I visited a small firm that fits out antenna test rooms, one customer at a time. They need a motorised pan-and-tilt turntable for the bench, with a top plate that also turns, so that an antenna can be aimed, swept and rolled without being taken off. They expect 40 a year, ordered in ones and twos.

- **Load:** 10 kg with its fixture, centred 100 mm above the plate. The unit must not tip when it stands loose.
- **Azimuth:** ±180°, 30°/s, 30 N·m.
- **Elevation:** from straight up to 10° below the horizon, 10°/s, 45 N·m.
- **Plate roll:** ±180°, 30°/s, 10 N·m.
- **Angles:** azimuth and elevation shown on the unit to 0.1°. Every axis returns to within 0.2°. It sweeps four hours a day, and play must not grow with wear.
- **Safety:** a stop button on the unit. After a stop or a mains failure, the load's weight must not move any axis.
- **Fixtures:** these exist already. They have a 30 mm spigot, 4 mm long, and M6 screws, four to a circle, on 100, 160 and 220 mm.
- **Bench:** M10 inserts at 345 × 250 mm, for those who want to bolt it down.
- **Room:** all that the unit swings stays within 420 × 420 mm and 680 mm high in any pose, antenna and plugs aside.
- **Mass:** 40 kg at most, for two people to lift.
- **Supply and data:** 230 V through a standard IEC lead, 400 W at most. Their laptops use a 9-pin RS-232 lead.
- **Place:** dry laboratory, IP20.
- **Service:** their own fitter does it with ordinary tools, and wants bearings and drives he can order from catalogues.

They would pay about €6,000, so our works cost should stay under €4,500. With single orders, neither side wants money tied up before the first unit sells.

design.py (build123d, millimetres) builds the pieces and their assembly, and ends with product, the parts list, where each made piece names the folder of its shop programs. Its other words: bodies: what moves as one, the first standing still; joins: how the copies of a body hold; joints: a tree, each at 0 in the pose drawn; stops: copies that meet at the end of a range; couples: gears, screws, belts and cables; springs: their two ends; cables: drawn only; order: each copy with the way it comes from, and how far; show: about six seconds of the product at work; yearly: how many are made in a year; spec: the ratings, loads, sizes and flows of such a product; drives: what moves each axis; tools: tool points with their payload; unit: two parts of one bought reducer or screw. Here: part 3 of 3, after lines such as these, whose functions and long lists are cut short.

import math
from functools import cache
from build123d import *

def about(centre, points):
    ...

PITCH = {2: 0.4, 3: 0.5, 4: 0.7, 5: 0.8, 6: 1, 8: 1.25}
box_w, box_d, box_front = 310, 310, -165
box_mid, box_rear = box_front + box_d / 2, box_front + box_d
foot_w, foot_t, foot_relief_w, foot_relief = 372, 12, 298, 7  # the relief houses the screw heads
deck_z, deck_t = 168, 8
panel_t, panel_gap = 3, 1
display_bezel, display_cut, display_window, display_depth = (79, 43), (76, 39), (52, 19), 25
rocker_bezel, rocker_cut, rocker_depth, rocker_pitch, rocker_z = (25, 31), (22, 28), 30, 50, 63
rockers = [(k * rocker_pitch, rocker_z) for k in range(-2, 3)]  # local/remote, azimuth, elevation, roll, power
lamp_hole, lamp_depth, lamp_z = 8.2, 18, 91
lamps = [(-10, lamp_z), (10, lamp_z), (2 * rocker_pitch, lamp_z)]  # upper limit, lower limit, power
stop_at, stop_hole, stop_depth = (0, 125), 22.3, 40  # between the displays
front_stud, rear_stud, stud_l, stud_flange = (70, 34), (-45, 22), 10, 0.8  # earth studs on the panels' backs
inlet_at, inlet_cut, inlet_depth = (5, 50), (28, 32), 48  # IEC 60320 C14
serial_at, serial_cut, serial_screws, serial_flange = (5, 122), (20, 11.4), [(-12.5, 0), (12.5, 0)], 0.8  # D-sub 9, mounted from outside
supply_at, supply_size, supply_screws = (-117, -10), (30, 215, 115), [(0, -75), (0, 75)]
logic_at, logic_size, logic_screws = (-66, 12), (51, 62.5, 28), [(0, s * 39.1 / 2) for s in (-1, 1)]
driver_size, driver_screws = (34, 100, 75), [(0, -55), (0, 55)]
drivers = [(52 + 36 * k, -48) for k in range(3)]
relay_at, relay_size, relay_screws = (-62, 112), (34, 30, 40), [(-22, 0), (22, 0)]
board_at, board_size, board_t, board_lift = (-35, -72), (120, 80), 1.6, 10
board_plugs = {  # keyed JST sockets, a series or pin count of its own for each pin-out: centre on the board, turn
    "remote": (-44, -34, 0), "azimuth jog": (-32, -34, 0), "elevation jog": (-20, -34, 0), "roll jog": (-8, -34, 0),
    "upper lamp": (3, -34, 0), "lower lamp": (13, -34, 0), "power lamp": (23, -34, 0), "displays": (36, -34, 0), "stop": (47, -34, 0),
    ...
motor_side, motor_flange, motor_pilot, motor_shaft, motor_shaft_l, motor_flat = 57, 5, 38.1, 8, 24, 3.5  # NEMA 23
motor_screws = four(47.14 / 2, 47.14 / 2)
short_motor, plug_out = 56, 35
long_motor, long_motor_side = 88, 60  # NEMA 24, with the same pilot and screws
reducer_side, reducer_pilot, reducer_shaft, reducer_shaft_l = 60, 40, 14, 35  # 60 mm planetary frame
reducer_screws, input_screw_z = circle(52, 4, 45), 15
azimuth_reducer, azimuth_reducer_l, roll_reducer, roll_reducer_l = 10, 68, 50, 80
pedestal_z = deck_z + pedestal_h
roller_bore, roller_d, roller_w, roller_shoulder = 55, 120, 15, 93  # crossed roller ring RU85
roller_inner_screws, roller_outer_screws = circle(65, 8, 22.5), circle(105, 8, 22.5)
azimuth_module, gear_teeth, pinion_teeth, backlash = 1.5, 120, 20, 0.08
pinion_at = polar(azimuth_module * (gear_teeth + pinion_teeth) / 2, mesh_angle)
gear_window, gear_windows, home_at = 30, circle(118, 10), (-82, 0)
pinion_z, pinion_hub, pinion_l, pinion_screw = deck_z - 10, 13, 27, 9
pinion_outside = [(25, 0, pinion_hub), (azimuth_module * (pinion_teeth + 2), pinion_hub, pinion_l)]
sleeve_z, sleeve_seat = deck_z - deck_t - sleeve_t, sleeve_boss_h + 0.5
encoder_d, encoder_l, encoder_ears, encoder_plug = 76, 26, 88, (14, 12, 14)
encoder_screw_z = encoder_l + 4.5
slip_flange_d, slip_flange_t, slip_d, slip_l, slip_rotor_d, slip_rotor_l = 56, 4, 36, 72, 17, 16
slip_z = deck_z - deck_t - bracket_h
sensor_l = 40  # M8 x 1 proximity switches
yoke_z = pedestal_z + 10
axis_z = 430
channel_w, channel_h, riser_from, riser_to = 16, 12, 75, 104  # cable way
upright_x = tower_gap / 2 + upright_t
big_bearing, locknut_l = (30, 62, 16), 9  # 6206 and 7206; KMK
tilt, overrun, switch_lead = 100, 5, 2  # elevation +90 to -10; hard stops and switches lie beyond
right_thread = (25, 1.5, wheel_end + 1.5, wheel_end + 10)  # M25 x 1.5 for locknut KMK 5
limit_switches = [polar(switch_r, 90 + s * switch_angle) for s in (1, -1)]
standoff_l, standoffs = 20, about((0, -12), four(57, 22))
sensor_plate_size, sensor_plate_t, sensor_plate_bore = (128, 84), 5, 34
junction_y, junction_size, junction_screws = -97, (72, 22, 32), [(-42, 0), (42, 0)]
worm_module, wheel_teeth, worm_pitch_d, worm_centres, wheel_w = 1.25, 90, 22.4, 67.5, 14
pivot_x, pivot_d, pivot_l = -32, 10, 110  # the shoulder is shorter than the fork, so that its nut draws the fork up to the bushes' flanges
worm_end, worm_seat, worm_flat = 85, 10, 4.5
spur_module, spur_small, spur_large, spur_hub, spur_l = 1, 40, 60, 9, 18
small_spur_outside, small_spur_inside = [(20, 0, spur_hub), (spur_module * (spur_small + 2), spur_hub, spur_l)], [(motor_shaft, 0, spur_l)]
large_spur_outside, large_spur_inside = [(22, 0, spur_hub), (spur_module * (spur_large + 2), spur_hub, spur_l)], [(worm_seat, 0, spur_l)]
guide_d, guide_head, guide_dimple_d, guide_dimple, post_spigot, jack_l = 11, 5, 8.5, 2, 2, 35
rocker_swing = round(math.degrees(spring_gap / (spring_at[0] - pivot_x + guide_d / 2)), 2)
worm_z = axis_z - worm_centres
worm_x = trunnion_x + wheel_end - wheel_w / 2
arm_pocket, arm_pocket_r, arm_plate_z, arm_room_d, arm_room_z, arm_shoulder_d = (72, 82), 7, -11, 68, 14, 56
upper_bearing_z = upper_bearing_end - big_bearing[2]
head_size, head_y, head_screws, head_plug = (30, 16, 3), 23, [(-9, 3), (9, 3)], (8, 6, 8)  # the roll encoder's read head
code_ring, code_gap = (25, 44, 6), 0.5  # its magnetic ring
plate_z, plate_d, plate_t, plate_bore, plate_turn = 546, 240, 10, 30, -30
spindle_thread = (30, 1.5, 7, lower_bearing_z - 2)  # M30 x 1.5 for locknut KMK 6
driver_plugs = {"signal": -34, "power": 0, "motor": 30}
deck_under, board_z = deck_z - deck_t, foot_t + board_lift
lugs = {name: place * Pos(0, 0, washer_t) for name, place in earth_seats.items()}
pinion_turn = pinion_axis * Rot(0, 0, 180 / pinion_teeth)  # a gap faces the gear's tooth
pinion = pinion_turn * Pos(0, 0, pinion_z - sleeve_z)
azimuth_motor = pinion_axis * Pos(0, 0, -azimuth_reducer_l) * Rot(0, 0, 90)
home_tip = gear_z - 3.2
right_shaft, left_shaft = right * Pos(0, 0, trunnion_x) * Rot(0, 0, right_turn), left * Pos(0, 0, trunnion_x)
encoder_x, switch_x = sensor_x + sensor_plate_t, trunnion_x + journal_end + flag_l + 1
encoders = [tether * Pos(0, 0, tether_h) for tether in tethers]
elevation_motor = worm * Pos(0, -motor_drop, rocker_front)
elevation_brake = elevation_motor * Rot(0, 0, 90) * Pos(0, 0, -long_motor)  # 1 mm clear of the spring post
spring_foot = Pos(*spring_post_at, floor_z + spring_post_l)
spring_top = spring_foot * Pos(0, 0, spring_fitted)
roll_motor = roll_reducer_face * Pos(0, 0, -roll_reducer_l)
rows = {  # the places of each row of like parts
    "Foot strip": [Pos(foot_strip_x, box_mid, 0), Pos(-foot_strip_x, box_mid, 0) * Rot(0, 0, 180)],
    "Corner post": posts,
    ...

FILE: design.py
# ---------------------------------------------------------------- the product
def each(name, numbers=None, like=None):
    """The copies of a row, or those with these numbers."""
    return [f"{name}-{n}" for n in numbers or range(1, len(rows[like or name]) + 1)]


def one(*names):
    return [f"{name}-1" for name in names]


def made(name, material, finish, **more):
    return {name: {"folder": name.lower().replace(" ", "_"), "material": material, "finish": finish, **more}}


def threads(d, points, z0, z1, pitch=None, male=False):
    return [{"male": male, "d": d, "pitch": pitch or PITCH[d], "from": [x, y, z0], "to": [x, y, z1]} for x, y in points]


def cross_thread(d, start, end):
    return {"male": False, "d": d, "pitch": PITCH[d], "from": list(start), "to": list(end)}


def unit(name, finish, grams, material="steel", **more):
    return {"bought": name, "finish": finish, "material": material, "grams": grams, **more}


def step(copies, way, travel):
    return {"put": copies, "from": list(way), "travel": travel}


def group(name, *steps):
    return {"group": name, "steps": [{"put": s} if isinstance(s, list) else s for s in steps]}


def outward(place):
    return [round(v, 4) for v in Plane(place).z_dir]


def lead(d, *corners, body="base", finish="black rubber"):
    """A cable along straight runs, each corner rounded to 3.2 diameters; a body's name among the corners holds for those after it."""
    points, bodies = [], []
    for corner in corners:
        if isinstance(corner, str):
            body = corner
        else:
            points.append(Vector(corner))
            bodies.append(body)
    ways = [(b - a).normalized() for a, b in zip(points, points[1:])]
    through = [(bodies[0], points[0], ways[0])]
    for body, point, before, after in zip(bodies[1:], points[1:], ways, ways[1:]):
        back = 3.2 * d * math.tan(math.radians(before.get_angle(after)) / 2)
        through += [(body, point - before * back, before), (body, point + after * back, after)] if back > 0.01 else [(body, point, after)]
    through.append((bodies[-1], points[-1], ways[-1]))
    return {"d": d, "finish": finish, "through": [[b, [round(v, 2) for v in p], [round(v, 3) for v in w]] for b, p, w in through]}


def from_board(plug, z):
    """Up from a socket of the controller board."""
    x, y = about(board_at, [board_plugs[plug][:2]])[0]
    return (x, y, board_z + board_t), (x, y, z)


def from_lug(name, run=15.5):
    """A point in line with an earth lug's barrel, by default its mouth."""
    return (lugs[name] * Pos(0, run, 3)).position


def to_panel(x, z, depth, run=11):
    """Square into the back of a part on the front panel."""
    return (x, box_front + depth + run, z), (x, box_front + depth, z)


def to_driver(k, plug, z, dx=0):
    x, y = drivers[k][0] + dx, drivers[k][1] + driver_plugs[plug]
    return (x, y, z), (x, y, foot_t + driver_size[2] + 10)


PLATE, SHEET, STEEL, PAINT, BARE, BLACK = "aluminium 6061-T6", "aluminium 5052-H32", "steel C45", "#c9d0d4 paint", "aluminium", "blackened steel"
TEMPERED = "alloy steel 42CrMo4"  # bought quenched and tempered
X, Y, Z, LEFT, FRONT, BELOW = (1, 0, 0), (0, 1, 0), (0, 0, 1), (-1, 0, 0), (0, -1, 0), (0, 0, -1)
ORIGIN = [(0, 0)]
supply_face, logic_top, relay_top = supply_at[0] + supply_size[0] / 2, foot_t + logic_size[2], foot_t + relay_size[2]
inlet_back, slip_end, slip_top = box_rear - inlet_depth, slip_z - slip_l, slip_z + slip_rotor_l
channel_z, junction_z, junction_x, loop_x = yoke_z + channel_h - 4.5, axis_z + junction_y, -upright_x - junction_size[2], -151
azimuth_plug, roll_plug_z = (azimuth_motor * Pos(-plug_out, -9, 22 - short_motor)).position, roll_motor.position.Z - short_motor
elevation_plug = (elevation_motor * Rot(0, 0, 90) * Pos(-long_motor_side / 2 - 9, -9, 15 - long_motor)).position
elevation_brake_plug = (elevation_brake * Pos(-motor_side / 2 - 9, 7, -8)).position
encoder_mouth, encoder_front = [(encoders[0] * Pos(0, -(encoder_d + encoder_plug[1]) / 2 - run, encoder_l / 2)).position for run in (0, 24)]
head_mouth = (-head_plug[0] / 2, head_y + head_size[1] / 2 - head_plug[1] / 2, axis_z + arm_plate_z + head_size[2] + head_plug[2] - 2)
steppers = {"Azimuth": "stepper motor NEMA 23 57x56, 1.2 N m, 3 A, 36 V", "Elevation": "stepper motor NEMA 24 60x88, 3 N m, 3.5 A, 36 V, with power-off brake 0.5 N m, 36 V 4 W",
            "Roll": "stepper motor NEMA 23 57x56, 1.2 N m, 3 A, 36 V, with power-off brake 0.5 N m, 36 V 4 W"}
reducers = {"Azimuth": (f"planetary reducer PLE60 {azimuth_reducer}:1, 12 N m", azimuth_reducer_l, 900), "Roll": (f"low-backlash planetary reducer PLS60 {roll_reducer}:1, 40 N m, 5 arcmin", roll_reducer_l, 1100)}
shaft_encoder = "hollow-shaft absolute encoder 76 mm with spring tether, bore 25, 14 bit, RS-485, 5 V"
standard = {
    "ISO4762 M2x6": ["Pointer screw"], "ISO4762 M3x6": ["Board screw", "Encoder screw", "Drive pin screw"], "ISO4762 M3x8": ["Logic supply screw", "Slip ring screw", "Tail screw", "Read head screw"],
    "ISO4032 M3": ["Socket nut"], "ISO4762 M4x6": ["Earth screw"], "ISO4762 M4x8": ["Equipment screw"],
    "ISO4762 M4x10": ["Supply screw", "Bracket screw", "Junction screw", "Seal plate screw"],
    "ISO4762 M4x12": ["Motor screw", "Cover screw", "Cap screw", "Gear plate screw", "Sensor plate screw"], "ISO4762 M4x16": ["Roll plate screw"], "ISO4762 M4x20": ["Cleat screw"],
    "ISO4762 M5x10": ["Trunnion screw"], "ISO4762 M5x12": ["Turntable screw", "Roll reducer screw"], "ISO4762 M5x14": ["Sleeve screw"], "ISO7380 M5x12": ["Foot screw"],
    "ISO4762 M5x16": ["Deck screw", "Azimuth reducer screw", "Pivot screw", "Wing screw"], "ISO4762 M5x20": ["Roller ring screw"], "ISO4762 M5x30": ["Gear screw"],
    "ISO4762 M6x12": ["Hub screw"], "ISO4762 M6x20": ["Pedestal screw", "Floor screw", "Upright screw"], "ISO4762 M6x50": ["Corner screw"], "ISO4762 M8x35": ["Stop screw"],
    "ISO10642 M3x8": ["Scale screw"], "ISO10642 M4x10": ["Panel screw"], "ISO7380 M4x8": ["Home target screw", "Wall screw", "Hood screw"],
    "ISO4026 M3x8": ["Code ring set screw"], "ISO4026 M4x5": ["Pinion set screw"], "ISO4026 M4x6": ["Gear set screw", "Encoder set screw", "Input set screw"],
    "ISO4026 M5x6": ["Spindle set screw"], "ISO4026 M5x8": ["Flag set screw"], "ISO4026 M8x35": ["Jack screw"], "ISO4032 M8": ["Jack nut"], "ISO7089 M8": ["Pivot washer"], "ISO7040 M8": ["Pivot nut"],
    "ISO2338 3x8": ["Scale dowel"], "ISO2338 4x12": ["Hub dowel"], "ISO2338 4x18": ["Worm pin"], "ISO2338 6x14": ["Trunnion dowel"], "ISO2338 6x16": ["Pedestal dowel", "Floor dowel"], "ISO2338 6x20": ["Upright dowel"],
    "ISO4032 M4": ["Earth nut"], "ISO4035 M8x1": ["Lamp nut", "Switch nut"], "CLINCH M3": ["Bracket nut"], "CLINCH M4": ["Cover nut"],
}
painted_screws = ("Deck screw", "Corner screw", "Cover screw", "Floor screw", "Pointer screw", "Tail screw", "Wing screw", "Seal plate screw", "Scale screw", "Hood screw", "Wall screw")
screw_finishes = {**dict.fromkeys(painted_screws, {"finish": PAINT}), "Panel screw": {"finish": "zinc steel"}}
shaft_ends = ((1, "Right", X), (2, "Left", LEFT))
bearing_rings = lambda name, n: [f"{name} inner-{n}", f"{name} outer-{n}"]

product = {
    "name": "Antenna test turntable",
    "yearly": 40,
    "pieces": {
        **made("Foot plate", PLATE, PAINT), **made("Corner post", PLATE, BARE), **made("Deck", PLATE, PAINT, threads=threads(8, [home_at], 0, deck_t, 1)),
        **made("Front panel", SHEET, PAINT), **made("Rear panel", SHEET, PAINT), **made("Side panel", SHEET, PAINT), **made("Controller board", "FR4", "green plastic"),
        **made("Pedestal", PLATE, PAINT), **made("Pointer", "stainless spring steel 301", PAINT), **made("Azimuth gear", TEMPERED, BLACK),
        **made("Eccentric sleeve", PLATE, BARE), **made("Centre tube", PLATE, BARE), **made("Slip ring bracket", SHEET, BARE),
        **made("Turntable", PLATE, PAINT), **made("Scale ring", PLATE, "black paint"),
        **made("Yoke floor", PLATE, PAINT), **made("Right upright", PLATE, PAINT), **made("Left upright", PLATE, PAINT), **made("Cleat", PLATE, BARE),
        **made("Right hood", SHEET, PAINT), **made("Left hood", SHEET, PAINT), **made("Tower wall", SHEET, PAINT), **made("Gear cover", PLATE, PAINT),
        **made("Right trunnion", STEEL, BLACK, threads=threads(right_thread[0], ORIGIN, *right_thread[2:], right_thread[1], True)), **made("Left trunnion", STEEL, BLACK),
        **made("Bearing cap", PLATE, BARE), **made("Stop arm", STEEL, BLACK), **made("Stop post", STEEL, BLACK),
        **made("Worm shaft", STEEL, BLACK),
        **made("Worm rocker", PLATE, BARE), **made("Gear plate", PLATE, BARE), **made("Pivot block", PLATE, BARE),
        **made("Spring post", PLATE, BARE), **made("Spring guide", "brass C360", "brass"), **made("Rocker spring", "spring steel", "steel"),
        **made("Limit flag", STEEL, BLACK), **made("Sensor plate", SHEET, BARE, threads=threads(8, limit_switches, 0, sensor_plate_t, 1)),
        **made("Arm block", PLATE, PAINT), **made("Arm cap", PLATE, PAINT), **made("Seal plate", SHEET, PAINT), **made("Bearing spacer", PLATE, BARE),
        **made("Spindle", "stainless steel 303", "stainless steel", threads=threads(spindle_thread[0], ORIGIN, *spindle_thread[2:], spindle_thread[1], True)),
        **made("Roll plate", PLATE, BARE), **made("Tail tube", "aluminium 6063-T6", PAINT), **made("Tail flange", SHEET, PAINT), **made("Tail end", SHEET, PAINT),
        **made("Load plate", PLATE, PAINT),
        **{name: {"bought": size, **screw_finishes.get(name, {})} for size, names in standard.items() for name in names},
        **{f"{axis} stator": unit(name, "black paint", grams) for (axis, name), grams in zip(steppers.items(), (540, 1080, 540))},
        **{f"{axis} rotor": unit(name, "steel", grams) for (axis, name), grams in zip(steppers.items(), (160, 325, 165))},
        "Elevation brake": unit(steppers["Elevation"], "black paint", 140), "Elevation brake disc": unit(steppers["Elevation"], "steel", 20),
        "Roll brake": unit(steppers["Roll"], "black paint", 140), "Roll brake disc": unit(steppers["Roll"], "steel", 20),
        "Azimuth pinion": unit("stock spur gear m1.5, 20 teeth, C45, teeth hardened, finished by its maker: 27 long, bore 14 with keyway and M4", BLACK, 89,
                               threads=[cross_thread(4, (0, pinion_outside[0][0] / 2, pinion_screw), (0, reducer_shaft / 2 - 0.1, pinion_screw))]),
        "Worm gear": unit("stock spur gear m1, 60 teeth, C45, finished by its maker: 18 long, bore 10 with M4", BLACK, 215,
                          threads=[cross_thread(4, (0, large_spur_outside[0][0] / 2, spur_hub / 2), (0, worm_flat, spur_hub / 2))]),
        "Motor gear": unit("stock spur gear m1, 40 teeth, C45, finished by its maker: 18 long, bore 8 with M4", BLACK, 104,
                           threads=[cross_thread(4, (0, small_spur_outside[0][0] / 2, spur_hub / 2), (0, motor_flat, spur_hub / 2))]),
        "Worm": unit("worm m1.25, one start, d 22.4, right-hand, bore 14 with pin hole, case-hardened and ground", "steel", 65, "case-hardening steel 16MnCr5"),
        "Worm wheel": unit("throated worm wheel m1.25, 90 teeth, chill-cast CuSn12, bore 28 with keyway, matched to its worm", "bronze", 750, "phosphor bronze"),
        **{f"{axis} reducer case": unit(name, "steel", grams - 350, threads=threads(5, reducer_screws, 0, -11) + threads(4, motor_screws, -length, 10 - length)) for axis, (name, length, grams) in reducers.items()},
        **{f"{axis} reducer input": unit(name, "steel", 100, threads=[cross_thread(4, (0, 11, input_screw_z), (0, 3.5, input_screw_z))]) for axis, (name, _, _) in reducers.items()},
        **{f"{axis} reducer output": unit(name, "steel", 250) for axis, (name, _, _) in reducers.items()},
        "Roller ring outer": unit("crossed roller bearing RU85 55x120x15, sealed", "steel", 620),
        "Roller ring inner": unit("crossed roller bearing RU85 55x120x15, sealed", "steel", 380, threads=threads(5, roller_inner_screws, roller_w, 0)),
        **{f"{name} {part}": unit(size, "steel", grams / 2) for part in ("inner", "outer") for name, size, grams in (
            ("Trunnion bearing", "ball bearing 6206-2RS 30x62x16", 200), ("Roll bearing", "angular contact ball bearing 7206 30x62x16", 200), ("Worm bearing", "angular contact ball bearing 7001 12x28x8", 22))},
        **{f"{name} shim": {"bought": f"shim ring DIN 988 {size}x0.5", "finish": "steel", "material": "steel"} for name, size in (("Bearing", "50x62"), ("Worm", "20x28"), ("Pivot", "13x19"))},
        "Spindle plug": unit("rubber-coated end cap 20x4", "black rubber", 2, "rubber NBR"),
        "Access plug": unit("blanking plug for a 7 mm hole", "#c9d0d4 plastic", 1, "TPE"),
        "Lip seal": unit("shaft seal DIN 3760 40x55x7", "black rubber", 14, "rubber NBR"),
        "Wheel locknut": unit("locknut KMK 5 M25x1.5 with integral lock", "steel", 33, threads=threads(25, ORIGIN, 0, locknut_l, 1.5)),
        "Spindle locknut": unit("locknut KMK 6 M30x1.5 with integral lock", "steel", 50, threads=threads(30, ORIGIN, 0, locknut_l, 1.5)),
        "Wheel key": unit("parallel key DIN 6885 A 8x7x50", "steel", 21),
        "Reducer key": unit("parallel key DIN 6885 A 5x5x20", "steel", 4),
        "Pivot pin": unit("shoulder screw ISO 7379 10x110 M8", BLACK, 82, threads=threads(8, ORIGIN, -pivot_l, -pivot_l - 13, male=True)),
        "Pivot bush": unit("flanged sintered bronze bush ISO 2795 10x13x10", "bronze", 4, "sintered bronze"),
        "Stop buffer": unit("polyurethane sleeve 13.6x20x14, 90 Shore A", "#c8892b plastic", 3, "TPU"),
        "Foot strip": unit("self-adhesive rubber strip 37x310x2 with two 11 mm holes, cut to order", "black rubber", 27, "rubber NBR"),

        "Board spacer": unit("hex spacer M3x10 male-female", "brass", 2, "brass", threads=threads(3, ORIGIN, 0, -5, male=True) + threads(3, ORIGIN, board_lift, board_lift - 6.75)),
        "Plate spacer": unit("hex spacer M4x20 male-female", "zinc steel", 6, threads=threads(4, ORIGIN, 0, -8, male=True) + threads(4, ORIGIN, standoff_l, standoff_l - 9)),
        "Encoder tether": unit(shaft_encoder, "stainless steel", 4, "stainless spring steel 301", flexible=True),
        "Encoder case": unit(shaft_encoder, "black paint", 186, "aluminium"),
        "Encoder hub": unit(shaft_encoder, "steel", 90, threads=[cross_thread(4, (19, 0, encoder_screw_z), (12.4, 0, encoder_screw_z))]),
        "Slip ring case": unit("capsule slip ring, 36 ways, 2 A", "black plastic", 110, "PA6"),
        "Slip ring rotor": unit("capsule slip ring, 36 ways, 2 A", "black plastic", 60, "PA6"),
        "Proximity switch": unit("inductive proximity switch M8x1, NPN, normally closed, 5 V", "nickel", 14, "brass", threads=threads(8, ORIGIN, 0, sensor_l, 1, True)),
        "Roll read head": unit("read head of an absolute magnetic ring encoder, 14 bit, RS-485, 5 V", "black plastic", 5, "PA6"),
        "Roll code ring": unit("magnetic code ring 25x44x6 on a steel hub", "steel", 45, threads=[cross_thread(3, (0, code_ring[1] / 2, code_ring[2] / 2), (0, code_ring[0] / 2 - 0.1, code_ring[2] / 2))]),
        "Junction block": unit("plug-in terminal block, 36 ways, keyed plugs with strain-relief hoods, 6 A", "green plastic", 60, "PA6"),
        "Cable clip": unit("adhesive clip for the antenna's 3 mm coaxial cable", "#d9d2b0 plastic", 1, "PA6"),
        "Display": unit("four-digit LED panel display 79x43, RS-485, 5 V 0.5 W", "black plastic", 45, "ABS"),
        "Display lens": unit("four-digit LED panel display 79x43, RS-485, 5 V 0.5 W", "#8c1018 plastic", 2, "acrylic"),
        "Toggle rocker": unit("rocker switch KCD4, two-pole, on-off, 250 V 16 A", "black plastic", 13, "PA6"),
        "Jog rocker": unit("rocker switch KCD4, on-off-on, 250 V 16 A", "black plastic", 14, "PA6"),
        "Lamp": unit("red LED panel lamp 8 mm, 5 V 10 mA", "#b3181f plastic", 3, "PC", threads=threads(8, ORIGIN, 0, -12, 1, True)),
        "Mains inlet": unit("snap-in mains inlet IEC 60320 C14 with slow fuse and filter, 250 V 4 A", "black plastic", 55, "PA6"),
        "Serial socket": unit("D-sub 9 socket, solder cups", "zinc steel", 7),
        "Jack post": unit("D-sub jack post, UNC 4-40 inside, M3x8 outside", "nickel", 1, "brass", threads=threads(3, ORIGIN, 0, -8, male=True)),
        "Stop button": unit("emergency stop button 22 mm, latching, normally closed, 5 A", "red plastic", 40, "PA6", threads=threads(22, ORIGIN, 0, -14, 1.5, True)),
        "Stop button nut": unit("panel nut M22x1.5", "black plastic", 2, "PA6", threads=threads(22, ORIGIN, 0, 5, 1.5)),
        "Motor supply": unit("enclosed power supply LRS-350-36, 230 V to 36 V 9.7 A", "aluminium", 760, "aluminium", threads=threads(4, supply_screws, 0, 6)),
        "Logic supply": unit("enclosed power supply RS-15-5, 230 V to 5 V 3 A", "aluminium", 130, "aluminium", threads=threads(3, logic_screws, 0, 6)),
        "Stepper driver": unit("stepper driver, 20 to 50 V, 5.6 A peak, enable input set active when energised", "black paint", 230, "aluminium"),
        "Power relay": unit("flanged power relay, 5 V coil, two-pole, 250 V 16 A, 120 A inrush", "black plastic", 45, "PA6"),
        "Earth washer": {"bought": "toothed lock washer DIN 6798 A 4.3", "finish": "zinc steel", "material": "steel"},
        "Earth stud": {"bought": "earthing weld stud M4x10 with 10 mm flange", "finish": "aluminium", "material": SHEET, "threads": threads(4, ORIGIN, stud_flange, stud_l, male=True)},
        "Earth lug": unit("ring terminal M4 for 1.5 mm2", "tin", 1, "copper"),
    },
    "bodies": {
        "base": one("Foot plate"),
        "azimuth rotor": one("Azimuth rotor", "Azimuth reducer input", "Input set screw"),
        "pinion": one("Azimuth reducer output", "Azimuth pinion", "Pinion set screw", "Reducer key"),
        "yoke": one("Roller ring inner", "Centre tube", "Azimuth gear", "Home target screw", "Turntable", "Scale ring", "Scale dowel", "Encoder hub", "Encoder set screw", "Slip ring rotor", "Drive pin screw", "Yoke floor",
                    "Floor dowel", "Right upright", "Left upright", "Right hood", "Left hood", "Gear cover", "Pivot block", "Spring post", "Rocker spring", "Sensor plate", "Junction block")
        + [c for name in ("Gear screw", "Turntable screw", "Scale screw", "Floor screw", "Upright screw", "Upright dowel", "Cleat", "Cleat screw", "Tower wall", "Wall screw", "Hood screw",
                          "Cover screw", "Cover nut", "Bearing cap", "Cap screw", "Stop post", "Stop buffer", "Stop screw", "Pivot screw", "Pivot shim", "Pivot bush", "Plate spacer", "Sensor plate screw",
                          "Junction screw") for c in each(name)]
        + each("Trunnion bearing outer", (1, 2)) + each("Bearing shim", (1, 2)) + ["Encoder tether-2", "Encoder case-2"] + each("Encoder screw", (3, 4)) + each("Proximity switch", (2, 3)) + each("Switch nut", (2, 3)),
        "rocker": one("Worm rocker", "Gear plate", "Worm shim", "Elevation stator", "Elevation brake", "Pivot pin", "Pivot washer", "Pivot nut", "Jack screw", "Jack nut", "Spring guide")
        + each("Gear plate screw") + each("Worm bearing outer", (1, 2)) + each("Motor screw", range(5, 9)),
        "worm": one("Worm shaft", "Worm", "Worm pin", "Worm gear", "Gear set screw") + each("Worm bearing inner", (1, 2)),
        "elevation rotor": one("Elevation rotor", "Elevation brake disc", "Motor gear") + ["Gear set screw-2"],
        "arm": one("Arm block", "Arm cap", "Lip seal", "Seal plate", "Cable clip", "Bearing spacer", "Access plug", "Roll plate", "Roll read head", "Roll reducer case", "Roll stator", "Roll brake",
                   "Tail flange", "Tail tube", "Tail end", "Right trunnion", "Left trunnion", "Wheel key", "Stop arm", "Worm wheel", "Wheel locknut", "Limit flag", "Flag set screw")
        + [c for name in ("Wing screw", "Seal plate screw", "Roll plate screw", "Read head screw", "Roll reducer screw", "Tail screw", "Trunnion screw", "Trunnion dowel") for c in each(name)]
        + each("Roll bearing outer", (1, 2)) + each("Trunnion bearing inner", (1, 2)) + each("Motor screw", range(9, 13)) + ["Encoder hub-2", "Encoder set screw-2", "Bearing shim-3"],
        "roll rotor": one("Roll rotor", "Roll brake disc", "Roll reducer input") + ["Input set screw-2"],
        "plate": one("Spindle", "Spindle plug", "Spindle locknut", "Roll code ring", "Code ring set screw", "Roll reducer output", "Load plate", "Hub dowel")
        + each("Spindle set screw") + each("Hub screw") + each("Roll bearing inner", (1, 2)) + ["Reducer key-2"],
    },
    "joins": [
        *[[c, "Front panel-1", "snap"] for name in ("Display", "Toggle rocker", "Jog rocker") for c in each(name)], ["Mains inlet-1", "Rear panel-1", "snap"],
        *[[c, host, "press"] for name, host in (("Pedestal dowel", "Pedestal-1"), ("Bracket nut", "Slip ring bracket-1"), ("Upright dowel", "Yoke floor-1"),
                                                ("Cover nut", "Right hood-1"), ("Pivot bush", "Pivot block-1")) for c in each(name)],
        ["Floor dowel-1", "Turntable-1", "press"], ["Hub dowel-1", "Spindle-1", "press"], ["Lip seal-1", "Arm cap-1", "press"], ["Spindle plug-1", "Spindle-1", "press"],
        ["Scale dowel-1", "Turntable-1", "press"], ["Worm pin-1", "Worm shaft-1", "press"], ["Access plug-1", "Arm block-1", "press"], ["Cable clip-1", "Arm cap-1", "glue"],
        *[[f"Stop buffer-{n}", f"Stop post-{n}", "press"] for n in (1, 2)],
        *[[f"Trunnion {part}-{n}", f"{side} trunnion-1", "press"] for n, side in ((1, "Right"), (2, "Left")) for part in ("dowel", "bearing inner")],
        *[[f"{part}-{n}", host, "press"] for n in (1, 2) for part, host in (("Roll bearing inner", "Spindle-1"), ("Worm bearing inner", "Worm shaft-1"))],
        *[[f"Display lens-{n}", f"Display-{n}", "glue"] for n in (1, 2)],  # the lens comes fitted in its display
        *[[c, "Foot plate-1", "glue"] for c in each("Foot strip")],
        ["Earth stud-1", "Front panel-1", "weld"], ["Earth stud-2", "Rear panel-1", "weld"],
        # TIG corner seams, dressed flush before painting
        ["Tower wall-1", "Right hood-1", "weld"], ["Tower wall-2", "Left hood-1", "weld"], ["Tail flange-1", "Tail tube-1", "weld"], ["Tail end-1", "Tail tube-1", "weld"],
    ],
    "joints": [
        {"name": "azimuth", "type": "hinge", "on": "base", "moves": "yoke", "at": [0, 0, pedestal_z - roller_w / 2], "axis": Z, "range": [-180, 180]},
        {"name": "elevation", "type": "hinge", "on": "yoke", "moves": "arm", "at": [0, 0, axis_z], "axis": X, "range": [-tilt, 0]},
        {"name": "roll", "type": "hinge", "on": "arm", "moves": "plate", "at": [0, 0, axis_z + upper_bearing_z], "axis": Z, "range": [-180, 180]},  # the controller keeps it to one turn, for the antenna's cable
        {"name": "pinion", "type": "hinge", "on": "base", "moves": "pinion", "at": [*pinion_at, sleeve_z], "axis": Z},
        {"name": "azimuth rotor", "type": "hinge", "on": "base", "moves": "azimuth rotor", "at": list(azimuth_motor.position), "axis": Z},
        {"name": "rocker", "type": "hinge", "on": "yoke", "moves": "rocker", "at": [worm_x + pivot_x, 0, worm_z], "axis": Y, "range": [0, rocker_swing]},
        {"name": "worm", "type": "hinge", "on": "rocker", "moves": "worm", "at": [worm_x, 0, worm_z], "axis": Y},
        {"name": "elevation rotor", "type": "hinge", "on": "rocker", "moves": "elevation rotor", "at": list(elevation_motor.position), "axis": Y},
        {"name": "roll rotor", "type": "hinge", "on": "arm", "moves": "roll rotor", "at": list(roll_motor.position), "axis": Z},
    ],
    "stops": [{"joint": "rocker", "at": 0, "between": ["Worm-1", "Worm wheel-1"]}, {"joint": "rocker", "at": rocker_swing, "between": ["Spring guide-1", "Spring post-1"]}],
    "springs": [{"copy": "Rocker spring-1", "from": ["yoke", list(spring_foot.position)], "to": ["rocker", list(spring_top.position)]}],
    "couples": [
        {"follows": "pinion", "drive": "azimuth", "ratio": -gear_teeth / pinion_teeth, "between": ["Azimuth pinion-1", "Azimuth gear-1"]},
        {"follows": "azimuth rotor", "drive": "pinion", "ratio": azimuth_reducer, "between": ["Azimuth reducer input-1", "Azimuth reducer output-1"], "unit": True},
        {"follows": "worm", "drive": "elevation", "ratio": -wheel_teeth, "between": ["Worm-1", "Worm wheel-1"]},
        {"follows": "elevation rotor", "drive": "worm", "ratio": -spur_large / spur_small, "between": ["Motor gear-1", "Worm gear-1"]},
        {"follows": "roll rotor", "drive": "roll", "ratio": roll_reducer, "between": ["Roll reducer input-1", "Roll reducer output-1"], "unit": True},
    ],
    "drives": [  # 1.2 N m x 60 at 85%; 3 N m (2.3 at full speed) x 135 at 31%, self-locking; 1.2 N m x 50 at 90%; rated well under pull-out
        {"joint": "azimuth", "by": ["Azimuth stator-1", "Azimuth rotor-1"], "rated": 30, "peak": 50, "speed": 30},
        {"joint": "elevation", "by": ["Elevation stator-1", "Elevation rotor-1"], "rated": 45, "peak": 75, "speed": 10, "brake": True},  # the brake holds 67 N m even if the worm doesn't lock
        {"joint": "roll", "by": ["Roll stator-1", "Roll rotor-1"], "rated": 10, "peak": 40, "speed": 30, "brake": True},  # the brake holds 25 N m
    ],
    "tools": [{"on": "Load plate-1", "at": [0, 0, plate_z + plate_t + 100], "payload_kg": 10}],
    # Rails. Mains 230 V, 4 A fuse: inlet, power rocker, logic supply, and through the power relay the motor supply, which limits its own inrush.
    #   Earth: inlet to the foot plate, and from there a lead each to both supplies' FG terminals, the deck, and the front and rear panel.
    #   Posts and side panels are bonded through the panels' bare countersinks, the pedestal through its bare seat; yoke and arm carry nothing above 36 V.
    #   36 V 9.7 A: motor supply, three drivers (3 to 3.5 A a phase), and the board, which watches the rail and switches both brakes (0.2 A).
    #   5 V 3 A: logic supply, controller board, and from it displays, lamps, encoders, switches and the stop circuit.
    #   The stop button feeds the power relay's coil, the drivers' enable and step inputs and the brake relay: it cuts the drives in two ways and lets both brakes fall in.
    #   A rail that stays up after a stop shows a welded contact, and bars the next start.
    # Azimuth motor: driver 1, own lead. Elevation motor: driver 2, slip ring (two rings a lead), right riser; its brake: the board's relay, slip ring, right riser.
    # Roll motor: driver 3, slip ring (two rings a lead), harness, junction block, left trunnion; its brake: the board's relay, and the same way.
    # Azimuth encoder and displays: RS-485 from the board; elevation and roll encoder: the same bus by slip ring and junction block.
    # Azimuth home switch: own lead; limit switches: junction block, slip ring, board inputs.
    "cables": [
        # mains and earth
        lead(5, (-2, inlet_back, 56), (-2, 66, 56), (28, 24, 54), (28, -114, 54), (105, -117, 54), (105, box_front + rocker_depth, 54)),
        lead(5, (95, box_front + rocker_depth, 72), (95, -117, 72), (28, -114, 72), (28, 24, 72), (-8, 52, 72), (-66, 36, 72), (-66, 36, logic_top)),
        lead(4, (-82, 36, logic_top), (-82, 36, 70), (-72, 106, 70), (-72, 106, relay_top), finish="white rubber"),
        lead(4, (-52, 106, relay_top), (-52, 106, 96), (-70, 84, 96), (supply_face, 84, 96), finish="white rubber"),
        *[lead(3, *way, from_lug(name), finish="green rubber") for name, way in {
            "inlet": [(-10, inlet_back, 42), (-10, 84, 42), from_lug("inlet", 32)],
            "front panel": [from_lug("on the front panel"), from_lug("on the front panel", 40)],
            "rear panel": [from_lug("on the rear panel"), from_lug("on the rear panel", 35)],
            "deck": [from_lug("on the deck"), from_lug("on the deck", 26), from_lug("deck", 28)],
            "motor supply": [(supply_face, 62, 45), (-90, 62, 45), from_lug("motor supply", 28)],
            "logic supply": [(-52, 33, logic_top), (-52, 33, 55), (-30, 33, 55), from_lug("logic supply", 28)],
        }.items()],
        # 36 V
        lead(4, (supply_face, -60, 96), (-34, -60, 96), (24, -50, 122), *to_driver(0, "power", 122, -3), finish="red rubber"),
        lead(3, *from_board("motor rail", 74), (0, -54, 74), (supply_face, -54, 74), finish="red rubber"),
        *[lead(4, *to_driver(k, "power", 112, 3)[::-1], *to_driver(k + 1, "power", 112, -3), finish="red rubber") for k in (0, 1)],
        # controller board
        lead(3, *from_board("supply", 56), (-72, -10, 56), (-72, -10, logic_top), finish="red rubber"),
        lead(3, *from_board("relay", 82), (-62, 120, 82), (-62, 120, relay_top)),
        lead(3, *from_board("stop", stop_at[1]), *to_panel(*stop_at, stop_depth, 9)),
        lead(3, *from_board("serial", 104), (-44, 60, 104), (-serial_at[0], 108, serial_at[1]), (-serial_at[0], box_rear - panel_t - 10, serial_at[1])),
        lead(3, *from_board("home", 100), (*home_at, 100), (*home_at, home_tip - sensor_l)),
        lead(3, *from_board("encoder", 84), (encoder_front.X, encoder_front.Y, 108), encoder_front, encoder_mouth),
        lead(4, *from_board("slip ring", 46), (0, -slip_d / 2, 46)),
        *[lead(3, *from_board(f"{axis} driver", 112 + 5 * k), *to_driver(k, "signal", 112 + 5 * k)) for k, axis in enumerate(("azimuth", "elevation", "roll"))],
        *[lead(3, *from_board(plug, z), *to_panel(x + 5, z, rocker_depth)) for plug, (x, _), z in zip(("remote", "azimuth jog", "elevation jog", "roll jog"), rockers, (63, 63, 54, 63))],
        *[lead(2.5, *from_board(f"{name} lamp", z), *to_panel(x, z, lamp_depth, 16)) for name, (x, z) in zip(("upper", "lower", "power"), lamps)],
        lead(3, *from_board("displays", 118), *to_panel(-50, 118, display_depth, 14)),
        lead(3, *to_panel(-50, 134, display_depth, 25)[::-1], *to_panel(50, 134, display_depth, 25)),  # behind the stop button
        # motors
        lead(5, *to_driver(0, "motor", 128)[::-1], (azimuth_plug.X, azimuth_plug.Y, 128), azimuth_plug),
        lead(5, *to_driver(1, "motor", 116)[::-1], (drivers[1][0], 16, 116), (drivers[1][0], 16, slip_end + 12), (40, 10, slip_end + 12), (15, 10, slip_end + 12)),
        lead(7, *to_driver(2, "motor", 121)[::-1], (drivers[2][0], 30, 121), (drivers[2][0], 22, slip_end + 4), (40, 20, slip_end + 4), (8, 16, slip_end + 4)),
        # yoke
        lead(5, (4.6, 0, slip_top), (4.6, 0, channel_z), (84, 0, channel_z), (elevation_plug.X, elevation_plug.Y, 262), "rocker", elevation_plug, body="yoke"),
        lead(3, (0, -5.5, slip_top), (0, -5.5, channel_z), (86, -5.5, channel_z), (86, -5.5, 254), (elevation_brake_plug.X, elevation_brake_plug.Y, 262), "rocker", elevation_brake_plug, body="yoke"),
        lead(7, (-3, 0, slip_top), (-3, 0, channel_z), (-95, 0, channel_z), (-95, 0, junction_z - junction_size[1] / 2), body="yoke"),
        lead(4, (-96, 0, junction_z + junction_size[1] / 2), (-96, 0, 354), (-114, 0, 374), (-114, 0, axis_z - (encoder_d + encoder_plug[1]) / 2), body="yoke"),
        *[lead(3, (junction_x, -y * 0.7, junction_z), (-143, -y * 0.7, junction_z), (-143, -y, axis_z + z), (-switch_x - sensor_l, -y, axis_z + z), body="yoke") for y, z in limit_switches],
        # through the left trunnion, where they twist with the tilt
        *[lead(d, (junction_x, 3 * y, junction_z), (loop_x, 3 * y, junction_z), (loop_x, y, axis_z - 1), "arm", (-60, y, axis_z - 1), (-plug_out, y, axis_z - 1), (-plug_out, y, 385),
               (-plug_out, plug_y, 345), (-plug_out, plug_y, roll_plug_z + rise), body="yoke") for d, y, plug_y, rise in ((5, -2.7, -9, 22), (3, 2.7, 7, -2))],
        lead(3, (junction_x, 0, junction_z - 6), (loop_x - 6, 0, junction_z - 6), (loop_x - 6, 0, axis_z + 5), "arm", (-60, 0, axis_z + 5), (-33, 0, axis_z + 5),
             (-27, 12, axis_z + 2), (-16, *head_mouth[1:]), head_mouth, body="yoke"),
    ],
    "order": [  # set screws, and the screws of the gears and the rocker, go in with medium thread locker
        {"put": one("Foot plate")}, step(each("Foot strip"), BELOW, 20), step(each("Corner post"), Z, 20), step(each("Foot screw"), BELOW, 20),
        step(one("Motor supply", "Logic supply", "Power relay") + each("Earth washer", range(1, 7)) + each("Stepper driver") + each("Board spacer"), Z, 160),
        step(each("Supply screw") + each("Logic supply screw"), BELOW, 20), step(each("Equipment screw") + each("Earth lug", range(1, 7)), Z, 160), step(each("Earth screw", range(1, 7)), Z, 160),
        step(one("Controller board"), Z, 150), step(each("Board screw"), Z, 150),
        group("table", one("Turntable"), step(one("Scale ring"), BELOW, 20), step(one("Scale dowel"), Z, 15), step(each("Scale screw") + one("Floor dowel"), Z, 20)),
        group("azimuth drive", one("Azimuth reducer case", "Azimuth reducer input", "Azimuth reducer output"), step(one("Azimuth stator", "Azimuth rotor"), BELOW, 30),
              step(each("Motor screw", range(1, 5)), BELOW, 70), step(one("Input set screw"), outward(rows["Input set screw"][0]), 35), step(one("Eccentric sleeve"), Z, 40), step(each("Azimuth reducer screw"), Z, 40),
              step(one("Reducer key"), outward(pinion_turn * Rot(0, 90, 0)), 50), step(one("Azimuth pinion"), Z, 35), step(one("Pinion set screw"), outward(pinion * Rot(-90, 0, 0)), 50)),
        group("bracket", one("Slip ring bracket"), step(each("Bracket nut"), Z, 60)),
        group("turning deck", one("Pedestal"), step(one("Roller ring outer", "Roller ring inner"), Z, 20), step(each("Roller ring screw"), Z, 25),
              step(one("Centre tube"), BELOW, 45), step(one("Azimuth gear"), BELOW, 75), step(each("Gear screw") + one("Home target screw") + each("Pedestal dowel"), BELOW, 45),
              step(["@table"], Z, 20), step(each("Turntable screw"), Z, 20), step(one("Pointer"), FRONT, 10), step(one("Pointer screw"), FRONT, 10),
              step(one("Deck"), BELOW, 60), step(each("Pedestal screw"), BELOW, 30), step(each("Corner screw"), Z, 60),
              *[step([copy], BELOW, 15) for copy in ("Earth washer-7", "Earth lug-7", "Earth screw-7")], step(["@azimuth drive"], BELOW, 75), step(each("Sleeve screw"), BELOW, 140),
              step(one("Encoder tether", "Encoder case", "Encoder hub"), BELOW, 50), step(each("Encoder screw", (1, 2)), BELOW, 60),
              step(one("Encoder set screw"), outward(rows["Encoder set screw"][0]), 15), step(one("Drive pin screw"), Y, 30),
              step(one("Proximity switch"), BELOW, 60), step(one("Switch nut"), BELOW, 40),
              step(["@bracket"], BELOW, 60), step(each("Bracket screw"), BELOW, 70), step(one("Slip ring case", "Slip ring rotor"), BELOW, 30),
              step(each("Slip ring screw"), BELOW, 80)),
        step(["@turning deck"], Z, 150), step(each("Deck screw"), Z, 20),
        group("yoke", one("Yoke floor"), step(each("Upright dowel"), Z, 15), step(one("Right upright", "Left upright", "Spring post") + each("Cleat"), Z, 20),
              step(each("Upright screw"), BELOW, 30), step(each("Cleat screw"), Z, 25)),
        step(["@yoke"], Z, 20), step(each("Floor screw"), Z, 270),
        group("cap", one("Arm cap"), step(one("Lip seal"), Z, 15), step(one("Seal plate"), Z, 10), step(each("Seal plate screw"), Z, 15), step(one("Cable clip"), X, 10)),
        group("spindle", one("Spindle"), step(one("Hub dowel", "Spindle plug"), Z, 15), step(["@cap"], BELOW, 120), step(["Bearing shim-3"], BELOW, 90),
              step(bearing_rings("Roll bearing", 1), BELOW, 90), step(one("Bearing spacer"), BELOW, 75),
              step(bearing_rings("Roll bearing", 2), BELOW, 50), step(one("Spindle locknut"), BELOW, 35), step(one("Roll code ring"), BELOW, 15), step(one("Code ring set screw"), FRONT, 15)),
        group("roll drive", one("Roll reducer case", "Roll reducer input", "Roll reducer output"), step(one("Roll stator", "Roll rotor", "Roll brake", "Roll brake disc"), BELOW, 30),
              step(each("Motor screw", range(9, 13)), BELOW, 85), step(["Input set screw-2"], Y, 35), step(one("Roll plate"), Z, 40), step(each("Roll reducer screw"), Z, 40),
              step(["Reducer key-2"], LEFT, 45), step(one("Roll read head"), Z, 30), step(each("Read head screw"), Z, 30)),
        group("tail", one("Tail tube"), step(one("Tail flange"), Z, 10), step(one("Tail end"), BELOW, 10)),
        group("arm", one("Arm block"), step(["@spindle"], Z, 90), step(each("Wing screw"), Z, 45), step(["@roll drive"], BELOW, 60), step(each("Roll plate screw"), BELOW, 175),
              step(["Spindle set screw-1"], LEFT, 45), step(["Spindle set screw-2"], Y, 45), step(one("Access plug"), Y, 10),
              step(["@tail"], BELOW, 140), step(each("Tail screw"), BELOW, 150)),
        step(["@arm"], Z, 250),  # its tail stands on a setting block until both caps are on
        *[s for n, side, way in shaft_ends for s in (
            group(f"{side.lower()} trunnion", one(f"{side} trunnion"), step([f"Trunnion dowel-{n}"], (-way[0], 0, 0), 15)), step([f"@{side.lower()} trunnion"], way, 40),
            step(each("Trunnion screw", range(4 * n - 3, 4 * n + 1)), way, 95))],
        # a C-frame presses each inner ring on, and bears on the far trunnion's end, so that no force passes through the balls
        *[s for n, _, way in shaft_ends for s in (
            step(bearing_rings("Trunnion bearing", n), way, 85), step([f"Bearing shim-{n}"], way, 70), step([f"Bearing cap-{n}"], way, 70),
            step(each("Cap screw", range(4 * n - 3, 4 * n + 1)), way, 70))],
        group("pivot", one("Pivot block"), *[step([f"Pivot {part}-{n}"], way, 15) for n, way in ((1, FRONT), (2, Y)) for part in ("shim", "bush")]),
        step(each("Stop post"), X, 70), step(["@pivot"], X, 70), step(each("Stop buffer"), X, 20), step(each("Stop screw") + each("Pivot screw"), X, 40),
        {"put": one("Wheel key"), "path": [[round(5 * v, 3) for v in outward(right_shaft * Rot(0, 90, 0))], [70, 0, 0]]}, step(one("Stop arm"), X, 70), step(one("Worm wheel"), X, 45), step(one("Wheel locknut"), X, 15),
        group("worm", one("Worm shaft"), step(one("Worm"), FRONT, 105), step(one("Worm pin"), Z, 25), step(bearing_rings("Worm bearing", 1), FRONT, 40), step(bearing_rings("Worm bearing", 2), Y, 15)),
        group("motor plate", one("Gear plate"), step(one("Elevation stator", "Elevation rotor", "Elevation brake", "Elevation brake disc"), Y, 30), step(each("Motor screw", range(5, 9)), Y, 110),
              step(one("Motor gear"), FRONT, 25), step(["Gear set screw-2"], outward(rows["Gear set screw"][1]), 10)),
        group("rocker", one("Worm rocker"), step(["@worm"], FRONT, 105), step(one("Worm shim"), FRONT, 30), step(["@motor plate"], FRONT, 110), step(each("Gear plate screw"), FRONT, 20)),
        {"put": ["@rocker"], "path": [[0, 0, -5], [100, 0, 0]]}, step(one("Pivot pin"), FRONT, 130), step(one("Pivot washer"), Y, 30), step(one("Pivot nut"), Y, 30),
        step(one("Worm gear"), FRONT, 25), step(one("Gear set screw"), Z, 30),
        # the spring goes in slack; the jack screw then compresses it
        group("spring", one("Spring guide"), step(one("Rocker spring"), BELOW, 35)), {"put": ["@spring"], "path": [[0, 0, post_spigot + 0.5], [0, 30, 0]]},
        step(one("Jack screw"), Z, 40), step(one("Jack nut"), Z, 30),
        step(one("Limit flag"), LEFT, 70), step(one("Flag set screw"), BELOW, 15), step(each("Plate spacer") + one("Junction block"), LEFT, 20),
        step(each("Junction screw"), LEFT, 40), step(one("Sensor plate"), LEFT, 45), step(each("Sensor plate screw") + each("Proximity switch", (2, 3)), LEFT, 45),
        step(each("Switch nut", (2, 3)), LEFT, 40), step(["Encoder tether-2", "Encoder case-2", "Encoder hub-2"], LEFT, 45), step(each("Encoder screw", (3, 4)), LEFT, 40), step(["Encoder set screw-2"], FRONT, 15),
        group("right shell", one("Right hood"), step(one("Tower wall"), X, 10), step(each("Cover nut"), Y, 10)), group("left shell", one("Left hood"), step(["Tower wall-2"], LEFT, 10)),
        step(["@right shell"], X, 115), step(["@left shell"], LEFT, 115), step(each("Hood screw"), Y, 15), step(each("Wall screw", (1, 2)), X, 15), step(each("Wall screw", (3, 4)), LEFT, 15),
        step(one("Gear cover"), FRONT, 25), step(each("Cover screw"), FRONT, 35), step(one("Load plate"), Z, 15), step(each("Hub screw"), Z, 25),
        group("front", one("Front panel"), *[step([copy], Y, 15) for copy in ("Earth stud-1", "Earth washer-8", "Earth lug-8", "Earth nut-1")],
              step(one("Stop button"), FRONT, 55), step(one("Stop button nut"), Y, 50),
              step(each("Lamp"), FRONT, 25), step(each("Lamp nut"), Y, 20), step(each("Toggle rocker") + each("Jog rocker"), FRONT, 35),
              *[step([f"Display-{n}", f"Display lens-{n}"], FRONT, 30) for n in (1, 2)]),
        group("rear", one("Rear panel"), *[step([copy], FRONT, 15) for copy in ("Earth stud-2", "Earth washer-9", "Earth lug-9", "Earth nut-2")],
              step(one("Mains inlet", "Serial socket"), Y, 55), step(each("Jack post"), Y, 15), step(each("Socket nut"), FRONT, 50)),
        *[s for k, (panel, way) in enumerate((("@front", FRONT), ("@rear", Y), ("Side panel-1", X), ("Side panel-2", LEFT)))
          for s in (step([panel], way, 55), step(each("Panel screw", range(4 * k + 1, 4 * k + 5)), way, 15))],
    ],
    "show": [
        {"move": {"elevation": -90}, "seconds": 1.5}, {"move": {"azimuth": 180}, "seconds": 2}, {"move": {"roll": 90}, "seconds": 1},
        {"move": {"azimuth": -60}, "seconds": 2}, {"move": {"azimuth": 0, "elevation": 0, "roll": 0}, "seconds": 1.5},
    ],
    "spec": {
        "grams": 34000,
        "size": [foot_w, None, plate_z + plate_t], "volts": 230, "watts": 400, "ip": 20,
        "loads": [{"on": "Load plate-1", "newtons": 100}, {"joint": "elevation", "newton_metres": 45}, {"joint": "azimuth", "newton_metres": 30}, {"joint": "roll", "newton_metres": 10}],
    },
}
